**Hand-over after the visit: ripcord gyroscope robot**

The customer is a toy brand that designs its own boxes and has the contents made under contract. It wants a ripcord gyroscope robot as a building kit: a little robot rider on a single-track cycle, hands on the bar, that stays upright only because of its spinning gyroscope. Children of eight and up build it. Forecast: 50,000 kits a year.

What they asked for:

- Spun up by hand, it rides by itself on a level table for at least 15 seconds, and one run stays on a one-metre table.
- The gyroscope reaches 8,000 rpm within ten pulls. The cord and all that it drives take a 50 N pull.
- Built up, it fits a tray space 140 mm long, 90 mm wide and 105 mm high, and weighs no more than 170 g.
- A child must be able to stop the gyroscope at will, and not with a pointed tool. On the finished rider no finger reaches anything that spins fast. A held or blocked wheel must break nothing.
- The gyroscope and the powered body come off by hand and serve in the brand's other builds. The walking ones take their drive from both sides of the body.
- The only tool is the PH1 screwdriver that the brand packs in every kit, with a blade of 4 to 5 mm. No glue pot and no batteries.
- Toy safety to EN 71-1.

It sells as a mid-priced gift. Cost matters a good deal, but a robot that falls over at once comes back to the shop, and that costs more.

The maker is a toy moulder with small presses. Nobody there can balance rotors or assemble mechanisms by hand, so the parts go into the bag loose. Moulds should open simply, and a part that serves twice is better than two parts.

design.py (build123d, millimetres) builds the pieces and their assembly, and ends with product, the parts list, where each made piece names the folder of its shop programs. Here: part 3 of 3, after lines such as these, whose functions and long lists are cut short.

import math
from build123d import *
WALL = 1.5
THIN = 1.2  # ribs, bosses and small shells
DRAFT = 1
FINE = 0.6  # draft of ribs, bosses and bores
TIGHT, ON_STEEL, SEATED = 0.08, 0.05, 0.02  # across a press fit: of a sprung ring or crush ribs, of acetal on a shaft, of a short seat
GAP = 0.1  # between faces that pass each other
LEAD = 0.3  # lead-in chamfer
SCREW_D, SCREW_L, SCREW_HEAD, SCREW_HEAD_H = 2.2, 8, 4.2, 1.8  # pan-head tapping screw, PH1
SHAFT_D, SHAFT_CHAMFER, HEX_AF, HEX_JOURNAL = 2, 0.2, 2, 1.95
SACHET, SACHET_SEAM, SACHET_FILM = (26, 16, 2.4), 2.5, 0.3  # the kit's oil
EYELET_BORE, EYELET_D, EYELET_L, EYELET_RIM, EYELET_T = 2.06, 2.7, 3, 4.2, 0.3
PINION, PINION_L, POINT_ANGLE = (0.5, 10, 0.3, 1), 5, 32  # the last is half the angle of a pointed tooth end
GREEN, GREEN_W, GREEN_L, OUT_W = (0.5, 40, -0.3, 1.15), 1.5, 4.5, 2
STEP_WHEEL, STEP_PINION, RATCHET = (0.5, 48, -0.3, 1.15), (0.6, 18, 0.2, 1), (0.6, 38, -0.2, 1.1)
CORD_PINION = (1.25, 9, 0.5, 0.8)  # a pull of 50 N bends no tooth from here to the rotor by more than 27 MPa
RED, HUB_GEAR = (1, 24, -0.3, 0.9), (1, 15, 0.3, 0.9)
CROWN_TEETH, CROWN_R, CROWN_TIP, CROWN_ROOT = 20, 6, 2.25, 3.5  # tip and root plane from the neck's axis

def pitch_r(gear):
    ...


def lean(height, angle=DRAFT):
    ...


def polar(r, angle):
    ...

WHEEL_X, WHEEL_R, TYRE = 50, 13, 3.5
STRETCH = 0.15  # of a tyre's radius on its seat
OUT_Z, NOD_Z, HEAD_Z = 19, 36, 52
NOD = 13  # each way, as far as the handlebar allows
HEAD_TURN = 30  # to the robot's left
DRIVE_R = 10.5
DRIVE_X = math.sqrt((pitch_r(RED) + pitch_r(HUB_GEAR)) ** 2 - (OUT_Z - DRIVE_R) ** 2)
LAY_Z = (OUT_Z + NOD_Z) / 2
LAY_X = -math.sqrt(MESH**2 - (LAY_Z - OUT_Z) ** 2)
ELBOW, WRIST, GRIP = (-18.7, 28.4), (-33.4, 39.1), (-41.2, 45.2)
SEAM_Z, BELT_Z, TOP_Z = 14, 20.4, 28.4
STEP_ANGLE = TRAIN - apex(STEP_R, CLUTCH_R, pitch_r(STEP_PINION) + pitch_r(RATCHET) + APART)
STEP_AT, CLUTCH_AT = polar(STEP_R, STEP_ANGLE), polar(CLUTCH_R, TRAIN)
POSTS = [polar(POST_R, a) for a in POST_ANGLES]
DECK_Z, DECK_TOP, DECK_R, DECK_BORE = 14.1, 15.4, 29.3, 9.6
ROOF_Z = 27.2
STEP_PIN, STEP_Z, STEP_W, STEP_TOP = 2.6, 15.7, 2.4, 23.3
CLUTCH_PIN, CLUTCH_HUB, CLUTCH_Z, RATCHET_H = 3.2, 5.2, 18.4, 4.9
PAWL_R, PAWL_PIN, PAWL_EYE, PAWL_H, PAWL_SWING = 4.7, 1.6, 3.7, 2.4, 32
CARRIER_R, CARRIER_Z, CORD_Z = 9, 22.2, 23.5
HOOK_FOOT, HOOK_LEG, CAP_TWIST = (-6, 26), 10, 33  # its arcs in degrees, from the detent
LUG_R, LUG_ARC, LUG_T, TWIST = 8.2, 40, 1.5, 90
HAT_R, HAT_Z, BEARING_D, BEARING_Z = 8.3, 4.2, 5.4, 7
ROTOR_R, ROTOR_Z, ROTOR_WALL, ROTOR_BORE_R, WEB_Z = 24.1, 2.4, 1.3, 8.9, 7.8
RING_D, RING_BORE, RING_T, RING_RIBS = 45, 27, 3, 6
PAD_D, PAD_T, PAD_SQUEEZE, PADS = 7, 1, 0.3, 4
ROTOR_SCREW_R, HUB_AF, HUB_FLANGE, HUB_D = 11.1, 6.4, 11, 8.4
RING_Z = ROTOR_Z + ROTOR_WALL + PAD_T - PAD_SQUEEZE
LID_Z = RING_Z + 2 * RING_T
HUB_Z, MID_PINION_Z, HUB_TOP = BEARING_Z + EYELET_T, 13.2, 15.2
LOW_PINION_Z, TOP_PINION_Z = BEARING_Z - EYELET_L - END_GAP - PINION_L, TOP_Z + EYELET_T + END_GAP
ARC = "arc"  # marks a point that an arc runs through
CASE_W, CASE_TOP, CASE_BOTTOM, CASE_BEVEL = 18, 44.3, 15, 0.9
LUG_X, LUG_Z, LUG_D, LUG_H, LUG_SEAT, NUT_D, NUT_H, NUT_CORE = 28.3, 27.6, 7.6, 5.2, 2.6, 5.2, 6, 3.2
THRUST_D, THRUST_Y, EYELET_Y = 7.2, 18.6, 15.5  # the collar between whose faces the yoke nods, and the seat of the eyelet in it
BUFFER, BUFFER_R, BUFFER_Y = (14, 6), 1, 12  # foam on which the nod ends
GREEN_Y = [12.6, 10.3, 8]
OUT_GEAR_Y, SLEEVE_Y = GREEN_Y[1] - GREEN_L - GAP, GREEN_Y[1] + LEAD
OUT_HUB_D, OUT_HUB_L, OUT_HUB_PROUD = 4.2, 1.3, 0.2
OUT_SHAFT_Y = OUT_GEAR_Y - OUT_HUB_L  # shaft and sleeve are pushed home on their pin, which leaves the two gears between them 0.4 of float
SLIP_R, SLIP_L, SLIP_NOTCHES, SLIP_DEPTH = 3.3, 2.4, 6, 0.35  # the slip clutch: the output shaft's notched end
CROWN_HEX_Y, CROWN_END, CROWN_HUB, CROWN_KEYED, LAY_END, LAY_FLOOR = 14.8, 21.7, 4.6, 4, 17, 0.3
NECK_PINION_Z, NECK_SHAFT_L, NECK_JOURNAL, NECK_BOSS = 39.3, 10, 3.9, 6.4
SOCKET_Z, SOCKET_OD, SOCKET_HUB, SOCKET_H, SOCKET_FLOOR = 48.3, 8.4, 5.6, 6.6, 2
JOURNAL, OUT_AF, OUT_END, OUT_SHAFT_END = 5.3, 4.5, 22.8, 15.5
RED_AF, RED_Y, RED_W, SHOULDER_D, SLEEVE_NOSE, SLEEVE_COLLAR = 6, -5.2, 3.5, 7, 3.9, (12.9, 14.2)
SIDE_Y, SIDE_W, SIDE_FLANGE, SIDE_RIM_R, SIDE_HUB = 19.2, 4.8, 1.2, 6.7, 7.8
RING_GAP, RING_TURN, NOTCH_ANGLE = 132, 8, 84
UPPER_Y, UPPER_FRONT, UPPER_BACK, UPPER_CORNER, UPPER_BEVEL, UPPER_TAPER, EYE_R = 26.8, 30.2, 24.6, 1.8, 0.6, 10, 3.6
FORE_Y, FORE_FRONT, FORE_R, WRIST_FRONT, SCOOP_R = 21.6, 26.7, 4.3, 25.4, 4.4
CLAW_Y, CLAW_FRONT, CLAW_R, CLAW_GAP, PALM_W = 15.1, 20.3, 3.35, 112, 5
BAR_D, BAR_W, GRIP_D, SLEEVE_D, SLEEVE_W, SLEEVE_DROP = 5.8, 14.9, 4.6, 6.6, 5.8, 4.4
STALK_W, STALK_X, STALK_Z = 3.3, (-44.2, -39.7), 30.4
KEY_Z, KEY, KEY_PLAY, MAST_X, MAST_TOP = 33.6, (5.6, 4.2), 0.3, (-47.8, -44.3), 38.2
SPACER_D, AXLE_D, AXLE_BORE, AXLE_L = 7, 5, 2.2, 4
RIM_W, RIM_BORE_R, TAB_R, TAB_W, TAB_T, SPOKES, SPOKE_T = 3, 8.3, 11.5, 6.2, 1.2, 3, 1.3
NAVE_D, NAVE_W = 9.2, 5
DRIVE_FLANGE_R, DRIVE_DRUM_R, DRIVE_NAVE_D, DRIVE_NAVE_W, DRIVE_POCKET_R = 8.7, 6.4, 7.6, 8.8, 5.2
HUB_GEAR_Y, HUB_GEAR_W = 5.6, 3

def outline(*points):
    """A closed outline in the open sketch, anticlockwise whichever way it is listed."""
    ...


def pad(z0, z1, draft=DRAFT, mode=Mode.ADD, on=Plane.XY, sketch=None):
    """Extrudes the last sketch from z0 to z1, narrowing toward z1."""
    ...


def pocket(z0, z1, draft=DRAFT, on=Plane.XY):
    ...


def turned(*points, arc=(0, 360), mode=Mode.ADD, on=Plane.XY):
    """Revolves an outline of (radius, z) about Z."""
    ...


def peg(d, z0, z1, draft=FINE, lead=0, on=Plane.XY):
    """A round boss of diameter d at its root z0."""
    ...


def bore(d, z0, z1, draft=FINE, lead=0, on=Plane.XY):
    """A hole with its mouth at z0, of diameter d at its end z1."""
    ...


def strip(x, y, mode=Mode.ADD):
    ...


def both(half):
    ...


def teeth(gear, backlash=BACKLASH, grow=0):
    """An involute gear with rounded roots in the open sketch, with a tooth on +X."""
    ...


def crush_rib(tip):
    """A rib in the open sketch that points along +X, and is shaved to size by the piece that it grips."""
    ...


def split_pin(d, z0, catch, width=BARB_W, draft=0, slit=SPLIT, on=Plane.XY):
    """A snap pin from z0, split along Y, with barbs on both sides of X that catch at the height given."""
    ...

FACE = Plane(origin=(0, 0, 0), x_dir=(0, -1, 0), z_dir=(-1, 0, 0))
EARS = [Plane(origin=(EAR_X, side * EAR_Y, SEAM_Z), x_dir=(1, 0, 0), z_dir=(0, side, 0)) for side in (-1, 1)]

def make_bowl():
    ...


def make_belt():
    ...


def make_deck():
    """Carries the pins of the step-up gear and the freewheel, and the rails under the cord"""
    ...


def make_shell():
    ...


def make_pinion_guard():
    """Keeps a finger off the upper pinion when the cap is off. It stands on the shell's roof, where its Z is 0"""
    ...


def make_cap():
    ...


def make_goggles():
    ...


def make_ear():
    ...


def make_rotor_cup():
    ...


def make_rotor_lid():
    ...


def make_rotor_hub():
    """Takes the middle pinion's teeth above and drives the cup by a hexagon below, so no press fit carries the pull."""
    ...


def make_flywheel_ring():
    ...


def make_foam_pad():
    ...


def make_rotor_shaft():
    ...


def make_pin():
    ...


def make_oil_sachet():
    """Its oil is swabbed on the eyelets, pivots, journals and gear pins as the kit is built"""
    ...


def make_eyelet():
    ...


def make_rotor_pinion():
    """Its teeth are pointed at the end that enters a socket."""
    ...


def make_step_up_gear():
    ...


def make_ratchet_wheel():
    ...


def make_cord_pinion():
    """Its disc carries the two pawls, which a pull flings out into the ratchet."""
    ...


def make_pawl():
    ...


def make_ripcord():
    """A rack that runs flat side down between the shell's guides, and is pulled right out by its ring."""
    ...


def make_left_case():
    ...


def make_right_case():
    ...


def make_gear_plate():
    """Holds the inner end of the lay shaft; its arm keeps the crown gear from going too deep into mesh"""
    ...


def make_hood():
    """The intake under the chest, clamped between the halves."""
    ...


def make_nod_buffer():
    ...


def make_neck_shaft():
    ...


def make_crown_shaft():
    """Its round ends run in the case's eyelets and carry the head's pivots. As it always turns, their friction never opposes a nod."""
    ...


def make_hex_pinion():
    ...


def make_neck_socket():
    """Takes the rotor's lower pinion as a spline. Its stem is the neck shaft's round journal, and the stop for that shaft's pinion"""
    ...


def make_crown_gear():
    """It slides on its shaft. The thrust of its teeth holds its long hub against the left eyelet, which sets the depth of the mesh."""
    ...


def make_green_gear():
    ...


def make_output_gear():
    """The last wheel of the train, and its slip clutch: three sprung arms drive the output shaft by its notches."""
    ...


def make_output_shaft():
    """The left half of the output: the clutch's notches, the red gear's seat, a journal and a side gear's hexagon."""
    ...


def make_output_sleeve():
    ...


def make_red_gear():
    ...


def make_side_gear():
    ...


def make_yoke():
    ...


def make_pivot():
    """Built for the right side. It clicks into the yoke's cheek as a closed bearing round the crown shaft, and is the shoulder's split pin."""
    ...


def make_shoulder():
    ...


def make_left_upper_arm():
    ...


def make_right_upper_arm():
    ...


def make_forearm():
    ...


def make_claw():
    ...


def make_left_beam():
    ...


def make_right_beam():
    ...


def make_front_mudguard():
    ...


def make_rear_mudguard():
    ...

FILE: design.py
def make_handlebar():
    """Built about the bar's axis: X across the robot, Y up, Z forward."""
    front, back = GRIP[0] - STALK_X[0], GRIP[0] - STALK_X[1]
    foot, key = STALK_Z - GRIP[1], KEY_Z - GRIP[1]
    with BuildPart() as bar:
        for z in (front, back):
            with BuildSketch():
                outline((-STALK_W, 0), (-STALK_W, foot + STALK_W), (0, foot, ARC), (STALK_W, foot + STALK_W), (STALK_W, 0))
            pad(0, z)
        with BuildSketch(Plane.YZ):
            r = SLEEVE_D / 2
            outline((-SLEEVE_DROP, front), (0, front), (r, 0, ARC), (0, -front), (-SLEEVE_DROP, -front))
        extrude(amount=SLEEVE_W, both=True)
        chamfer([e for f in bar.faces().filter_by(Axis.X) if abs(f.center().X) > STALK_W + 1 for e in f.edges()], LEAD)
        for side in (-1, 1):
            peg(BAR_D, 0, side * BAR_W, 0, 0.2, Plane.YZ)
            split_pin(GRIP_D, side * BAR_W, side * (CLAW_FRONT + GAP), on=Plane.YZ)
        end = GRIP[0] - MAST_X[0] - 0.7
        with BuildSketch():
            with Locations((0, key)):
                SlotOverall(KEY[0] - KEY_PLAY, KEY[1] - KEY_PLAY, rotation=90)
        pad(front, end, 0)
        chamfer(bar.faces().sort_by(Axis.Z)[-1].edges(), LEAD)
        # Four crush ribs hold the key in the mast
        with BuildSketch():
            for way in (-1, 1):
                with Locations((0, key + way * (KEY[0] - KEY[1]) / 2)), PolarLocations(0, 2, way * 90 - 45, 180):
                    crush_rib((KEY[1] + TIGHT) / 2 + 0.02)
            with Locations((0, key)):
                SlotOverall(KEY[0] + TIGHT, KEY[1] + TIGHT, rotation=90, mode=Mode.INTERSECT)
        pad(front, end - 0.5, 0)
        # Cored from behind
        with BuildSketch():
            strip(both(BAR_W - THIN), both(1.2))
            strip(both(STALK_W - WALL), (foot + WALL + 0.8, 0))
        pocket(-front - 0.5, front - WALL - 0.2)
        with Locations((0, key)):
            bore(KEY[1] - 2 * THIN, 0, end - THIN)
    return bar.part

def make_wheel_hub():
    seat_r, slope = WHEEL_R - TYRE + STRETCH, lean(RIM_W, FINE)
    with BuildPart() as hub:
        for side in (-1, 1):
            # Under each tab the tyre's seat has its draft toward the far side
            with PolarLocations(0, SPOKES, side * 90):
                turned((seat_r - slope, -side * RIM_W), (seat_r + slope, side * RIM_W), (RIM_BORE_R + slope, side * RIM_W), (RIM_BORE_R, 0),
                       (RIM_BORE_R + slope, -side * RIM_W), arc=both(90 / SPOKES))
        for side in (-1, 1):
            peg(NAVE_D, 0, side * NAVE_W, lead=LEAD)
            with BuildSketch():
                with PolarLocations(0, SPOKES, 90):
                    strip((NAVE_D / 2 - 0.5, RIM_BORE_R + 0.4), both(SPOKE_T / 2))
            pad(0, side * RIM_W)
            # Tabs keep the tyre on, in turn on the two sides
            with BuildSketch():
                with PolarLocations(TAB_R - 1.5, SPOKES, side * 90):
                    RectangleRounded(3.2, TAB_W, 1.1)
                Circle(TAB_R, mode=Mode.INTERSECT)
                Circle(seat_r - 0.5, mode=Mode.SUBTRACT)
            pad(side * (RIM_W - TAB_T), side * RIM_W, 0)
        for side in (-1, 1):
            bore(AXLE_D + GAP, side * NAVE_W, 0, lead=LEAD)
    return hub.part


def make_drive_hub():
    """The driven wheel and its gear in one piece"""
    seat_r, web = DRIVE_R - TYRE + STRETCH, (RIM_W - 0.4, RIM_W + 0.9)
    with BuildPart() as hub:
        turned((0, -RIM_W), (DRIVE_FLANGE_R, -RIM_W), (DRIVE_FLANGE_R, TAB_T - RIM_W), (seat_r, TAB_T + 0.1 - RIM_W), (seat_r, RIM_W - TAB_T - 0.1),
               (DRIVE_FLANGE_R, RIM_W - TAB_T),
               (DRIVE_FLANGE_R, RIM_W), (DRIVE_DRUM_R, RIM_W + 0.1), (DRIVE_DRUM_R, HUB_GEAR_Y), (0, HUB_GEAR_Y))
        with BuildSketch():
            teeth(HUB_GEAR)
        pad(HUB_GEAR_Y, HUB_GEAR_Y + HUB_GEAR_W, 0)
        bore(2 * DRIVE_POCKET_R, -RIM_W, web[0], DRAFT)
        bore(2 * DRIVE_POCKET_R, HUB_GEAR_Y + HUB_GEAR_W, web[1], DRAFT)
        for z, side in zip(web, (-1, 1)):
            peg(DRIVE_NAVE_D, z, side * DRIVE_NAVE_W)
        for side in (-1, 1):
            bore(AXLE_D, side * DRIVE_NAVE_W, 0, lead=LEAD)
    return hub.part


def tyre(outer_r):
    with BuildPart() as ring:
        with BuildSketch(Plane.XZ):
            with Locations((outer_r - TYRE / 2, 0)):
                Circle(TYRE / 2)
        revolve(axis=Axis.Z)
    return ring.part


def make_tyre():
    return tyre(WHEEL_R)


def make_drive_tyre():
    return tyre(DRIVE_R)


def make_screw():
    with BuildPart() as screw:
        turned((0, -SCREW_L), (0.2, -SCREW_L), (SCREW_D / 2, 1.8 - SCREW_L), (SCREW_D / 2, 0), (SCREW_HEAD / 2, 0), (SCREW_HEAD / 2, 1),
               (SCREW_HEAD / 2 - 0.5, SCREW_HEAD_H - 0.25, ARC), (1, SCREW_HEAD_H), (0, SCREW_HEAD_H))
        for turn in (0, 90):
            with BuildSketch(Plane.XZ.rotated((0, 0, turn))):
                Polygon((-0.4, 0.4), (0.4, 0.4), (1.6, SCREW_HEAD_H), (-1.6, SCREW_HEAD_H))
            extrude(amount=0.25, both=True, mode=Mode.SUBTRACT)
    return screw.part


# ---- Where the pieces stand
def meshed(angle, gear, mate, toward):
    """The angle of a mate that lies in the direction toward from a gear at this angle."""
    return (toward + 180 - (180 - (toward - angle) * gear[1]) / mate[1]) % (360 / mate[1])


def heading(a, b):
    return math.degrees(math.atan2(b[1] - a[1], b[0] - a[0]))


def crosswise(at, y=0, angle=0, side=-1):
    """A piece whose Z points to the left (or to the right), turned in the side view."""
    return Pos(at[0], y, at[1]) * Rot(-90 * side, 0, 0) * Rot(0, 0, -side * angle)


OUT, LAY, SHOULDER, DRIVE = (0, OUT_Z), (LAY_X, LAY_Z), (0, NOD_Z), (DRIVE_X, DRIVE_R)
GREEN_3 = meshed(0, GREEN, PINION, heading(OUT, LAY))
GREEN_2 = meshed(GREEN_3, GREEN, PINION, heading(LAY, OUT))
GREEN_1 = meshed(GREEN_2, GREEN, PINION, heading(OUT, LAY))
CROWN_ANGLE = meshed(GREEN_1, GREEN, PINION, heading(LAY, SHOULDER))
ROTOR_ANGLE = (270 - (CROWN_ANGLE - 90) * CROWN_TEETH / PINION[1] - 180 / PINION[1]) % (360 / PINION[1])
STEP_TURN = meshed(ROTOR_ANGLE - HEAD_TURN, PINION, STEP_WHEEL, STEP_ANGLE)
CLUTCH_TURN = meshed(STEP_TURN, STEP_PINION, RATCHET, heading(STEP_AT, CLUTCH_AT))
HEAD = Pos(0, 0, HEAD_Z) * Rot(0, 0, HEAD_TURN)
ROTOR = Pos(0, 0, HEAD_Z) * Rot(0, 0, ROTOR_ANGLE)
CLUTCH = HEAD * Pos(CLUTCH_AT) * Rot(0, 0, CLUTCH_TURN)
PAWLS = [CLUTCH * Rot(0, 0, a) * Pos(PAWL_R, 0, CLUTCH_Z + THIN + GAP) for a in (0, 180)]
CORD_REST = Pos(96, 82) * Rot(0, 0, 201)
SACHET_REST = Pos(34, 76, SACHET[2] / 2) * Rot(0, 0, 21)

if __name__ == "__main__":
    screw, pin, eyelet, ring, foam = make_screw(), make_pin(), make_eyelet(), make_flywheel_ring(), make_foam_pad()
    pinion, hex_pinion, green, pawl, ear = make_rotor_pinion(), make_hex_pinion(), make_green_gear(), make_pawl(), make_ear()
    side_gear, hub, wheel_tyre = make_side_gear(), make_wheel_hub(), make_tyre()
    pivot, shoulder, forearm, claw = make_pivot(), make_shoulder(), make_forearm(), make_claw()
    SIDE, SIDES, WHEELS = crosswise((0, 0)), (-1, 1), [crosswise((-WHEEL_X, WHEEL_R)), crosswise((WHEEL_X, WHEEL_R), angle=58)]
    assembly = Compound(children=[
        SIDE * make_left_beam(),  # Left beam-1
        SIDE * make_right_beam(),  # Right beam-1
        SIDE * make_front_mudguard(),  # Front mudguard-1
        SIDE * make_rear_mudguard(),  # Rear mudguard-1
        Pos(GRIP[0], 0, GRIP[1]) * FACE.location * make_handlebar(),  # Handlebar-1
        *[place * hub for place in WHEELS],  # Wheel hub
        *[place * wheel_tyre for place in WHEELS],  # Tyre
        crosswise(DRIVE, angle=meshed(0, RED, HUB_GEAR, heading(OUT, DRIVE))) * make_drive_hub(),  # Drive hub-1
        crosswise(DRIVE) * make_drive_tyre(),  # Drive tyre-1
        SIDE * make_left_case(),  # Left case-1
        SIDE * make_right_case(),  # Right case-1
        crosswise((0, LAY_Z), side=1) * make_gear_plate(),  # Gear plate-1
        make_hood(),  # Hood-1
        Pos(0, BUFFER_Y, CASE_TOP - lean(BUFFER_Y)) * Rot(-DRAFT, 0, 0) * make_nod_buffer(),  # Nod buffer-1
        crosswise(LAY, LAY_END) * pin,  # Round shaft-1
        crosswise(OUT, OUT_SHAFT_END) * pin,  # Round shaft-2
        crosswise(LAY, GREEN_Y[0], GREEN_1) * green,  # Green gear-1
        crosswise(OUT, GREEN_Y[1], GREEN_2) * green,  # Green gear-2
        crosswise(LAY, GREEN_Y[2], GREEN_3) * green,  # Green gear-3
        crosswise(OUT, OUT_GEAR_Y - OUT_HUB_PROUD) * make_output_gear(),  # Output gear-1
        crosswise(OUT, OUT_SHAFT_Y) * make_output_shaft(),  # Output shaft-1
        crosswise(OUT, SLEEVE_Y, side=1) * make_output_sleeve(),  # Output sleeve-1
        crosswise(OUT, RED_Y) * make_red_gear(),  # Red gear-1
        *[crosswise(OUT, side * SIDE_Y, side=side) * side_gear for side in SIDES],  # Side gear
        crosswise(SHOULDER, 0, CROWN_ANGLE) * make_crown_shaft(),  # Crown shaft-1
        crosswise(SHOULDER, -CROWN_ROOT, CROWN_ANGLE, 1) * make_crown_gear(),  # Crown gear-1
        crosswise(SHOULDER, CROWN_HEX_Y, CROWN_ANGLE) * hex_pinion,  # Hex pinion-1
        Pos(0, 0, NOD_Z) * make_yoke(),  # Yoke-1
        *[Pos(0, 0, NOD_Z) * Rot(0, 0, turn) * pivot for turn in (180, 0)],  # Pivot
        Pos(0, 0, NECK_PINION_Z) * Rot(0, 0, ROTOR_ANGLE) * hex_pinion,  # Hex pinion-2
        Pos(0, 0, NECK_PINION_Z) * Rot(0, 0, ROTOR_ANGLE) * make_neck_shaft(),  # Neck shaft-1
        Pos(0, 0, SOCKET_Z) * Rot(0, 0, ROTOR_ANGLE) * make_neck_socket(),  # Neck socket-1
        HEAD * make_bowl(),  # Bowl-1
        HEAD * make_belt(),  # Belt-1
        HEAD * make_deck(),  # Deck-1
        HEAD * make_shell(),  # Shell-1
        HEAD * Pos(0, 0, TOP_Z) * make_pinion_guard(),  # Pinion guard-1
        HEAD * make_cap(),  # Cap-1
        HEAD * FACE.location * make_goggles(),  # Goggles-1
        *[HEAD * place.location * ear for place in EARS],  # Ear
        *[HEAD * Pos(0, 0, z) * eyelet for z in (BEARING_Z, TOP_Z)],  # Eyelet
        *[crosswise(SHOULDER, side * EYELET_Y, side=-side) * eyelet for side in SIDES],  # Eyelet
        ROTOR * Pos(0, 0, LOW_PINION_Z) * make_rotor_shaft(),  # Rotor shaft-1
        *[ROTOR * Pos(0, 0, z) * pinion for z in (LOW_PINION_Z, MID_PINION_Z)],  # Rotor pinion
        ROTOR * Pos(0, 0, TOP_PINION_Z + PINION_L) * Rot(180, 0, 0) * pinion,  # Rotor pinion-3
        ROTOR * make_rotor_hub(),  # Rotor hub-1
        ROTOR * make_rotor_cup(),  # Rotor cup-1
        ROTOR * Pos(0, 0, LID_Z) * make_rotor_lid(),  # Rotor lid-1
        *[ROTOR * Pos(0, 0, RING_Z + k * RING_T) * ring for k in range(2)],  # Flywheel ring
        *[ROTOR * Pos(*polar((RING_D + RING_BORE) / 4, k * 360 / PADS), ROTOR_Z + ROTOR_WALL) * foam for k in range(PADS)],  # Foam pad
        HEAD * Pos(*STEP_AT, STEP_Z) * Rot(0, 0, STEP_TURN) * make_step_up_gear(),  # Step-up gear-1
        CLUTCH * Pos(0, 0, CLUTCH_Z) * make_ratchet_wheel(),  # Ratchet wheel-1
        CLUTCH * Pos(0, 0, CARRIER_Z) * make_cord_pinion(),  # Cord pinion-1
        *[place * pawl for place in PAWLS],  # Pawl
        *[ROTOR * Pos(*polar(ROTOR_SCREW_R, a), LID_Z + ROTOR_WALL) * screw for a in (0, 120, 240)],  # Screw
        *[HEAD * Pos(*post, DECK_TOP + WALL) * screw for post in POSTS],  # Screw
        *[crosswise((side * LUG_X, LUG_Z), -LUG_SEAT) * screw for side in SIDES],  # Screw
        *[crosswise(SHOULDER, 0, RING_TURN, side) * shoulder for side in SIDES],  # Shoulder
        crosswise(SHOULDER) * make_left_upper_arm(),  # Left upper arm-1
        crosswise(SHOULDER) * make_right_upper_arm(),  # Right upper arm-1
        *[crosswise(ELBOW, 0, heading(ELBOW, WRIST), side) * forearm for side in SIDES],  # Forearm
        *[crosswise(WRIST, 0, heading(WRIST, GRIP), side) * claw for side in SIDES],  # Claw
        CORD_REST * make_ripcord(),  # Ripcord-1
        SACHET_REST * make_oil_sachet(),  # Oil sachet-1
    ])

    def copies(name, *numbers):
        return [f"{name}-{n}" for n in numbers]

    def moulded(material, finish, *names):
        return {name: {"folder": name.lower().replace(" ", "_").replace("-", "_"), "material": material, "finish": finish} for name in names}

    def hinge(name, on, at, axis=(0, 1, 0), **more):
        return {"name": name, "type": "hinge", "on": on, "moves": name, "at": list(at), "axis": list(axis), **more}

    def point(at, y=0):
        return [at[0], y, at[1]]

    def put(names, way, travel, **more):
        return {"put": names.split(", "), "from": list(way), "travel": travel, **more}

    def group(name, first, *steps):
        return {"group": name, "steps": [{"put": [first]}, *steps]}

    def arm(side, n, upper):
        """An arm is snapped together from the shoulder on."""
        inward = [-v for v in side]
        return group(f"arm {n}", f"Shoulder-{n}", put(upper, point(polar(1, RING_TURN + 180)), 14), put(f"Forearm-{n}", inward, 8), put(f"Claw-{n}", inward, 8))

    def outward(angle):
        return [*polar(1, HEAD_TURN + angle), 0]

    UP, DOWN, LEFT, RIGHT = (0, 0, 1), (0, 0, -1), (0, -1, 0), (0, 1, 0)
    RED_ABS, YELLOW, WHITE, ACETAL = "#d5141e plastic", "#f7b500 plastic", "#f1ede4 plastic", "acetal (POM)"
    ARMS = [("left", -1, 1, "Left upper arm-1"), ("right", 1, 2, "Right upper arm-1")]
    product = {
        "name": "Gyroscope rider robot, a ripcord toy building kit",
        "yearly": 50000,
        "pieces": {
            **moulded("ABS", RED_ABS, "Bowl", "Shell", "Pinion guard", "Cap", "Deck", "Rotor cup", "Rotor lid", "Left case", "Right case", "Gear plate"),
            **moulded("ABS", YELLOW, "Goggles", "Ear", "Yoke", "Hood", "Left beam", "Right beam", "Front mudguard", "Rear mudguard", "Handlebar"),
            **moulded("ABS", WHITE, "Belt", "Side gear", "Wheel hub", "Drive hub", "Shoulder", "Left upper arm", "Right upper arm", "Forearm", "Claw"),
            **moulded(ACETAL, YELLOW, "Rotor hub", "Cord pinion", "Pawl", "Ratchet wheel", "Neck socket", "Crown gear", "Output gear", "Output shaft",
                      "Output sleeve", "Pivot"),
            **moulded(ACETAL, "white plastic", "Rotor pinion", "Hex pinion", "Step-up gear"),
            **moulded(ACETAL, "green plastic", "Green gear"),
            **moulded(ACETAL, RED_ABS, "Red gear"),
            **moulded(ACETAL, "black plastic", "Ripcord"),
            **moulded("rubber NR", "black rubber", "Tyre", "Drive tyre"),
            "Foam pad": {"folder": "foam_pad", "material": "foam", "finish": "black foam"},
            "Nod buffer": {"folder": "nod_buffer", "material": "foam", "finish": "black foam"},
            "Flywheel ring": {"folder": "flywheel_ring", "material": "steel DC01", "finish": "zinc steel"},
            "Rotor shaft": {"folder": "rotor_shaft", "material": "stainless steel 420", "finish": "stainless steel"},
            "Crown shaft": {"folder": "crown_shaft", "material": "stainless steel 304", "finish": "stainless steel"},
            "Neck shaft": {"folder": "neck_shaft", "material": "stainless steel 304", "finish": "stainless steel"},
            "Round shaft": {"bought": "ISO2338 2x16"},
            "Oil sachet": {"bought": "sachet of plastic-safe gear oil, 0.4 ml", "finish": "white plastic", "material": "LDPE", "grams": 0.5},
            "Screw": {"bought": "TAPPING 2.2x8"},
            "Eyelet": {"bought": "brass bearing eyelet 2 x 2.7 x 3, oiled", "finish": "brass", "material": "brass", "grams": 0.09},
        },
        "bodies": {
            "frame": ["Left beam-1"],
            "nod": ["Yoke-1", *copies("Pivot", 1, 2), "Bowl-1", "Belt-1", "Deck-1", "Shell-1", "Cap-1", "Goggles-1", *copies("Ear", 1, 2), *copies("Eyelet", 1, 2),
                    *copies("Screw", 4, 5, 6), "Pinion guard-1"],
            # The neck shaft is splined to the rotor's lower pinion, and stays in the yoke when the head is twisted off; they stand as one body
            "rotor": ["Rotor shaft-1", "Rotor hub-1", "Rotor cup-1", "Rotor lid-1", *copies("Rotor pinion", 1, 2, 3), *copies("Flywheel ring", 1, 2),
                      *copies("Foam pad", 1, 2, 3, 4), *copies("Screw", 1, 2, 3), "Neck socket-1", "Neck shaft-1", "Hex pinion-2"],
            "step-up gear": ["Step-up gear-1"], "ratchet wheel": ["Ratchet wheel-1"], "cord pinion": ["Cord pinion-1"],
            "pawl 1": ["Pawl-1"], "pawl 2": ["Pawl-2"],
            "crown shaft": ["Crown shaft-1", "Crown gear-1", "Hex pinion-1"], "lay shaft": ["Round shaft-1"],
            **{f"green gear {n}": [f"Green gear-{n}"] for n in (1, 2, 3)},
            # The output gear turns with its shaft until the clutch between them slips; they stand as one body
            "output": ["Output gear-1", "Output shaft-1", "Output sleeve-1", "Round shaft-2", "Red gear-1", *copies("Side gear", 1, 2)],
            "drive wheel": ["Drive hub-1", "Drive tyre-1"], "front wheel": ["Wheel hub-1", "Tyre-1"], "rear wheel": ["Wheel hub-2", "Tyre-2"],
            **{f"{hand} {link}": names for hand, _, n, upper in ARMS
               for link, names in (("shoulder", [f"Shoulder-{n}", upper]), ("elbow", [f"Forearm-{n}"]), ("wrist", [f"Claw-{n}"]))},
        },
        "joins": [
            *[[f"{hand} beam-1", other, "snap"] for hand in ("Left", "Right") for other in ("Front mudguard-1", "Rear mudguard-1", f"{hand} case-1")],
            ["Handlebar-1", "Front mudguard-1", "press"], ["Nod buffer-1", "Right case-1", "glue"],
            # The tyres are stretched over the hubs' tabs or flange, and drawn unstretched
            ["Tyre-1", "Wheel hub-1", "snap"], ["Tyre-2", "Wheel hub-2", "snap"], ["Drive tyre-1", "Drive hub-1", "snap"],
            ["Round shaft-2", "Output shaft-1", "press"], ["Round shaft-2", "Output sleeve-1", "press"],
            ["Side gear-1", "Output shaft-1", "snap"], ["Side gear-2", "Output sleeve-1", "snap"],
            ["Hex pinion-1", "Crown shaft-1", "press"], ["Hex pinion-2", "Neck shaft-1", "press"], ["Neck socket-1", "Neck shaft-1", "press"],
            *[[name, "Rotor shaft-1", "press"] for name in ("Rotor hub-1", *copies("Rotor pinion", 1, 2, 3))],
            *[[name, "Rotor cup-1", "glue"] for name in copies("Foam pad", 1, 2, 3, 4)],  # all foam is self-adhesive
            *[[name, "Rotor cup-1", "press"] for name in copies("Flywheel ring", 1, 2)],
            *[[f"Eyelet-{n}", name, "press"] for n, name in enumerate(("Bowl-1", "Shell-1", "Left case-1", "Right case-1"), 1)],
            ["Cap-1", "Shell-1", "snap"], ["Bowl-1", "Yoke-1", "snap"],  # both are twist locks with sprung detents
            ["Pinion guard-1", "Shell-1", "snap"],
            *[[name, "Belt-1", "snap"] for name in ("Goggles-1", "Ear-1", "Ear-2")],
            *[join for _, _, n, upper in ARMS for join in (
                [f"Pivot-{n}", "Yoke-1", "snap"], [f"Shoulder-{n}", f"Pivot-{n}", "snap"], [upper, f"Shoulder-{n}", "snap"], [upper, f"Forearm-{n}", "snap"],
                [f"Forearm-{n}", f"Claw-{n}", "snap"], [f"Claw-{n}", "Handlebar-1", "snap"])],
        ],
        "joints": [
            hinge("nod", "frame", point(SHOULDER), range=[-NOD, NOD], holds_by="load"),  # by the spinning rotor; at rest the head falls to a stop
            hinge("rotor", "nod", (0, 0, HEAD_Z + SEAM_Z), UP),
            hinge("step-up gear", "nod", (HEAD * Pos(*STEP_AT, STEP_TOP - 3)).position, UP),
            hinge("ratchet wheel", "nod", (CLUTCH * Pos(0, 0, CLUTCH_Z + 0.6)).position, UP),
            hinge("cord pinion", "nod", (CLUTCH * Pos(0, 0, CARRIER_Z)).position, UP),
            *[hinge(f"pawl {n}", "cord pinion", (place * Pos(0, 0, PAWL_H / 2)).position, DOWN, range=[0, PAWL_SWING], holds_by="load")
              for n, place in enumerate(PAWLS, 1)],
            hinge("crown shaft", "nod", point(SHOULDER)),
            hinge("lay shaft", "frame", point(LAY, GREEN_Y[2])),
            *[hinge(f"green gear {n}", on, point(at, y - 2)) for n, on, at, y in zip((1, 2, 3), ("lay shaft", "frame", "frame"), (LAY, OUT, LAY), GREEN_Y)],
            hinge("output", "frame", point(OUT)),
            hinge("drive wheel", "frame", point(DRIVE)),
            hinge("front wheel", "frame", point((-WHEEL_X, WHEEL_R))),
            hinge("rear wheel", "frame", point((WHEEL_X, WHEEL_R))),
            *[joint for hand, side, _, _ in ARMS for joint in (
                hinge(f"{hand} shoulder", "nod", point(SHOULDER, side * UPPER_Y)),
                hinge(f"{hand} elbow", f"{hand} shoulder", point(ELBOW, side * UPPER_Y)),
                hinge(f"{hand} wrist", f"{hand} elbow", point(WRIST, side * FORE_Y), range=[-80, 76], holds_by="hand"))],
        ],
        # The arms are not driven: each hangs between its shoulder pin and the handlebar
        "loops": [{"between": [f"{hand} wrist", "frame"], "at": point(GRIP, side * (CLAW_Y + CLAW_FRONT) / 2), "axis": [0, 1, 0]} for hand, side, _, _ in ARMS],
        "stops": [{"joint": "nod", "at": end, "between": ["Yoke-1", "Left case-1"]} for end in both(NOD)],
        # Cord pinion to rotor 1 : 10.1 up; rotor to output 512 : 1 down; output to wheel 1 : 1.6 up.
        # Five to ten pulls of 100 mm give some 8,000 rpm and 27 mm a second. Set down with its head level, the robot rides
        # until the rotor has slowed to little more than the 3,200 rpm that the gyroscope needs.
        "couples": [
            {"follows": "step-up gear", "drive": "ratchet wheel", "ratio": -RATCHET[1] / STEP_PINION[1], "between": ["Step-up gear-1", "Ratchet wheel-1"]},
            {"follows": "rotor", "drive": "step-up gear", "ratio": -STEP_WHEEL[1] / PINION[1], "between": ["Rotor pinion-2", "Step-up gear-1"]},
            {"follows": "crown shaft", "drive": "rotor", "ratio": PINION[1] / CROWN_TEETH, "between": ["Crown gear-1", "Hex pinion-2"]},
            *[{"follows": follows, "drive": drive, "ratio": -PINION[1] / GREEN[1], "between": between} for follows, drive, between in (
                ("lay shaft", "nod", ["Green gear-1", "Hex pinion-1"]), ("green gear 1", "crown shaft", ["Green gear-1", "Hex pinion-1"]),
                ("green gear 2", "green gear 1", copies("Green gear", 2, 1)), ("green gear 3", "green gear 2", copies("Green gear", 3, 2)),
                ("output", "green gear 3", ["Output gear-1", "Green gear-3"]))],
            {"follows": "drive wheel", "drive": "output", "ratio": -RED[1] / HUB_GEAR[1], "between": ["Drive hub-1", "Red gear-1"]},
        ],
        # The front and the driven wheel carry the weight; the rear wheel trails
        "rolls": {"along": [-1, 0, 0], "wheels": [["front wheel", "Tyre-1"], ["drive wheel", "Drive tyre-1"], ["rear wheel", "Tyre-2"]],
                  "driven_by": "drive wheel"},
        "balances": True,
        "beside": ["Ripcord-1", "Oil sachet-1"],
        "order": [
            group("rotor", "Rotor hub-1", put("Rotor shaft-1", UP, 20), put("Rotor pinion-2", UP, 22), put("Rotor cup-1", DOWN, 14),
                  put(", ".join(copies("Foam pad", 1, 2, 3, 4)), UP, 10), put("Flywheel ring-1", UP, 32), put("Flywheel ring-2", UP, 30),
                  put("Rotor lid-1", UP, 28), put("Screw-1, Screw-2, Screw-3", UP, 12)),
            group("freewheel", "Cord pinion-1", put("Pawl-1, Pawl-2", DOWN, 6), put("Ratchet wheel-1", DOWN, 8)),
            group("shell", "Shell-1", put("Eyelet-2", UP, 6)),
            group("neck", "Neck socket-1", put("Neck shaft-1", DOWN, 6)),
            group("yoke", "Yoke-1", put("@neck", UP, 18), put("Hex pinion-2", DOWN, 14)),  # upside down: the table top under the socket takes the push
            group("head", "Bowl-1", put("Eyelet-1", UP, 12), put("@rotor", UP, 18), put("Belt-1", UP, 10), put("Deck-1", UP, 24), put("Step-up gear-1", UP, 20),
                  put("@freewheel", UP, 18), put("@shell", UP, 20), put("Screw-4, Screw-5, Screw-6", UP, 22), put("Rotor pinion-1", DOWN, 8),
                  put("Rotor pinion-3", UP, 8), put("Pinion guard-1", UP, 10),
                  put("Cap-1", UP, 10, turn={"at": [0, 0, HEAD_Z], "axis": list(UP), "angle": CAP_TWIST}),
                  put("Goggles-1", outward(180), 20), put("Ear-1", outward(270), 10), put("Ear-2", outward(90), 10),
                  put("@yoke", DOWN, 18, turn={"at": [0, 0, HEAD_Z], "axis": list(UP), "angle": TWIST})),
            group("crown shaft", "Crown shaft-1", put("Hex pinion-1", RIGHT, 10)),
            group("output sleeve", "Output sleeve-1", put("Round shaft-2", LEFT, 8)),
            group("left case", "Left case-1", put("Eyelet-3", RIGHT, 20)),
            group("gearbox", "Right case-1", put("Eyelet-4", LEFT, 20), put("Round shaft-1", LEFT, 22), put("@output sleeve", LEFT, 28),
                  put("@crown shaft", LEFT, 26), put("Green gear-1", LEFT, 36), put("Green gear-2", LEFT, 34), put("Green gear-3", LEFT, 32),
                  put("Output gear-1", LEFT, 12), put("Output shaft-1", LEFT, 12), put("Gear plate-1", LEFT, 28), put("Crown gear-1", LEFT, 24),
                  put("Red gear-1", LEFT, 20), put("Hood-1", LEFT, 18), put("@left case", LEFT, 26), put("Screw-7, Screw-8", LEFT, 24), put("Nod buffer-1", UP, 5),
                  put("Side gear-1", LEFT, 6), put("Side gear-2", RIGHT, 6)),
            group("front wheel", "Wheel hub-1", put("Tyre-1", LEFT, 8)),
            group("rear wheel", "Wheel hub-2", put("Tyre-2", LEFT, 8)),
            group("drive wheel", "Drive hub-1", put("Drive tyre-1", RIGHT, 12)),
            arm(LEFT, 1, "Left upper arm-1"), arm(RIGHT, 2, "Right upper arm-1"),
            {"put": ["Right beam-1"]},
            put("Front mudguard-1, Rear mudguard-1", LEFT, 12), put("@front wheel", LEFT, 8), put("@rear wheel", LEFT, 8), put("@drive wheel", LEFT, 8),
            put("Left beam-1", LEFT, 12), put("Handlebar-1", (1, 0, 0), 8),
            {"put": ["@gearbox"], "path": [point(polar(2.4, 142)), [0, 0, 14]]},  # down, then aslant into mesh with the driven wheel
            put("@head", UP, 18), put("Pivot-1", LEFT, 8), put("Pivot-2", RIGHT, 8), put("@arm 1", LEFT, 10), put("@arm 2", RIGHT, 10),
            put("Ripcord-1, Oil sachet-1", UP, 10),
        ],
        "show": [
            {"move": {"pawl 1": 25, "pawl 2": 25, "cord pinion": 12}, "seconds": 0.4},
            {"move": {"cord pinion": 1092, "ratchet wheel": 1080}, "seconds": 1, "steady": True},
            {"move": {"pawl 1": 0, "pawl 2": 0}, "seconds": 0.3},
            {"move": {"ratchet wheel": 6480, "nod": -8}, "seconds": 1.5, "steady": True},
            {"move": {"ratchet wheel": 11880, "nod": 8, "left wrist": 15, "right wrist": 15}, "seconds": 1.5, "steady": True},
            {"move": {"ratchet wheel": 17280, "nod": 0, "left wrist": 0, "right wrist": 0}, "seconds": 1.5, "steady": True},
        ],
        "spec": {"grams": 146, "rpm": 8000, "loads": [{"joint": "cord pinion", "newton_metres": 50 * pitch_r(CORD_PINION) / 1000}]},
        # Holes that grip metal stay 0.02 to 0.09 tight over the mould's scatter, and the rings' ribs never run loose.
        # Mouldings that plug together or set a fine mesh are held a grade or two closer
        "tolerances": {
            **{name: {"features": [{"at": list(at), "d": d, "size": band}]} for name, at, d, band in (
                *[(name, (0, 0, z), SHAFT_D - ON_STEEL, [-0.04, 0.03]) for name, z in (
                    ("Rotor pinion", PINION_L / 2), ("Rotor hub", LID_Z), ("Output shaft", SLIP_L), ("Output sleeve", SLIP_L))],
                *[(name, at, EYELET_D - SEATED, [-0.07, 0]) for name, at in (("Bowl", (0, 0, BEARING_Z - WALL)), ("Shell", (0, 0, ROOF_Z)))])},
            **{f"{hand} case": {"general": "ISO 20457 TG4", "features": [{"at": [(EYELET_D - SEATED) / 2, NOD_Z, side * (EYELET_Y + WALL)], "size": [-0.07, 0]}]}
               for hand, side in (("Left", 1), ("Right", -1))},
            "Rotor cup": {"general": "ISO 20457 TG4", "features": [{"at": [0, 0, RING_Z + RING_T], "d": RING_BORE + TIGHT, "size": [0, 0.16], "position": 0.07}]},
            **{name: {"general": "ISO 20457 TG4"} for name in (
                "Hex pinion", "Neck socket", "Crown gear", "Green gear", "Output gear", "Step-up gear", "Deck", "Gear plate", "Yoke", "Pivot")},
            **{name: {"general": "ISO 20457 TG5"} for name in (
                "Belt", "Goggles", "Ear", "Side gear", "Handlebar", "Front mudguard", "Rear mudguard", "Left beam", "Right beam")},
        },
    }
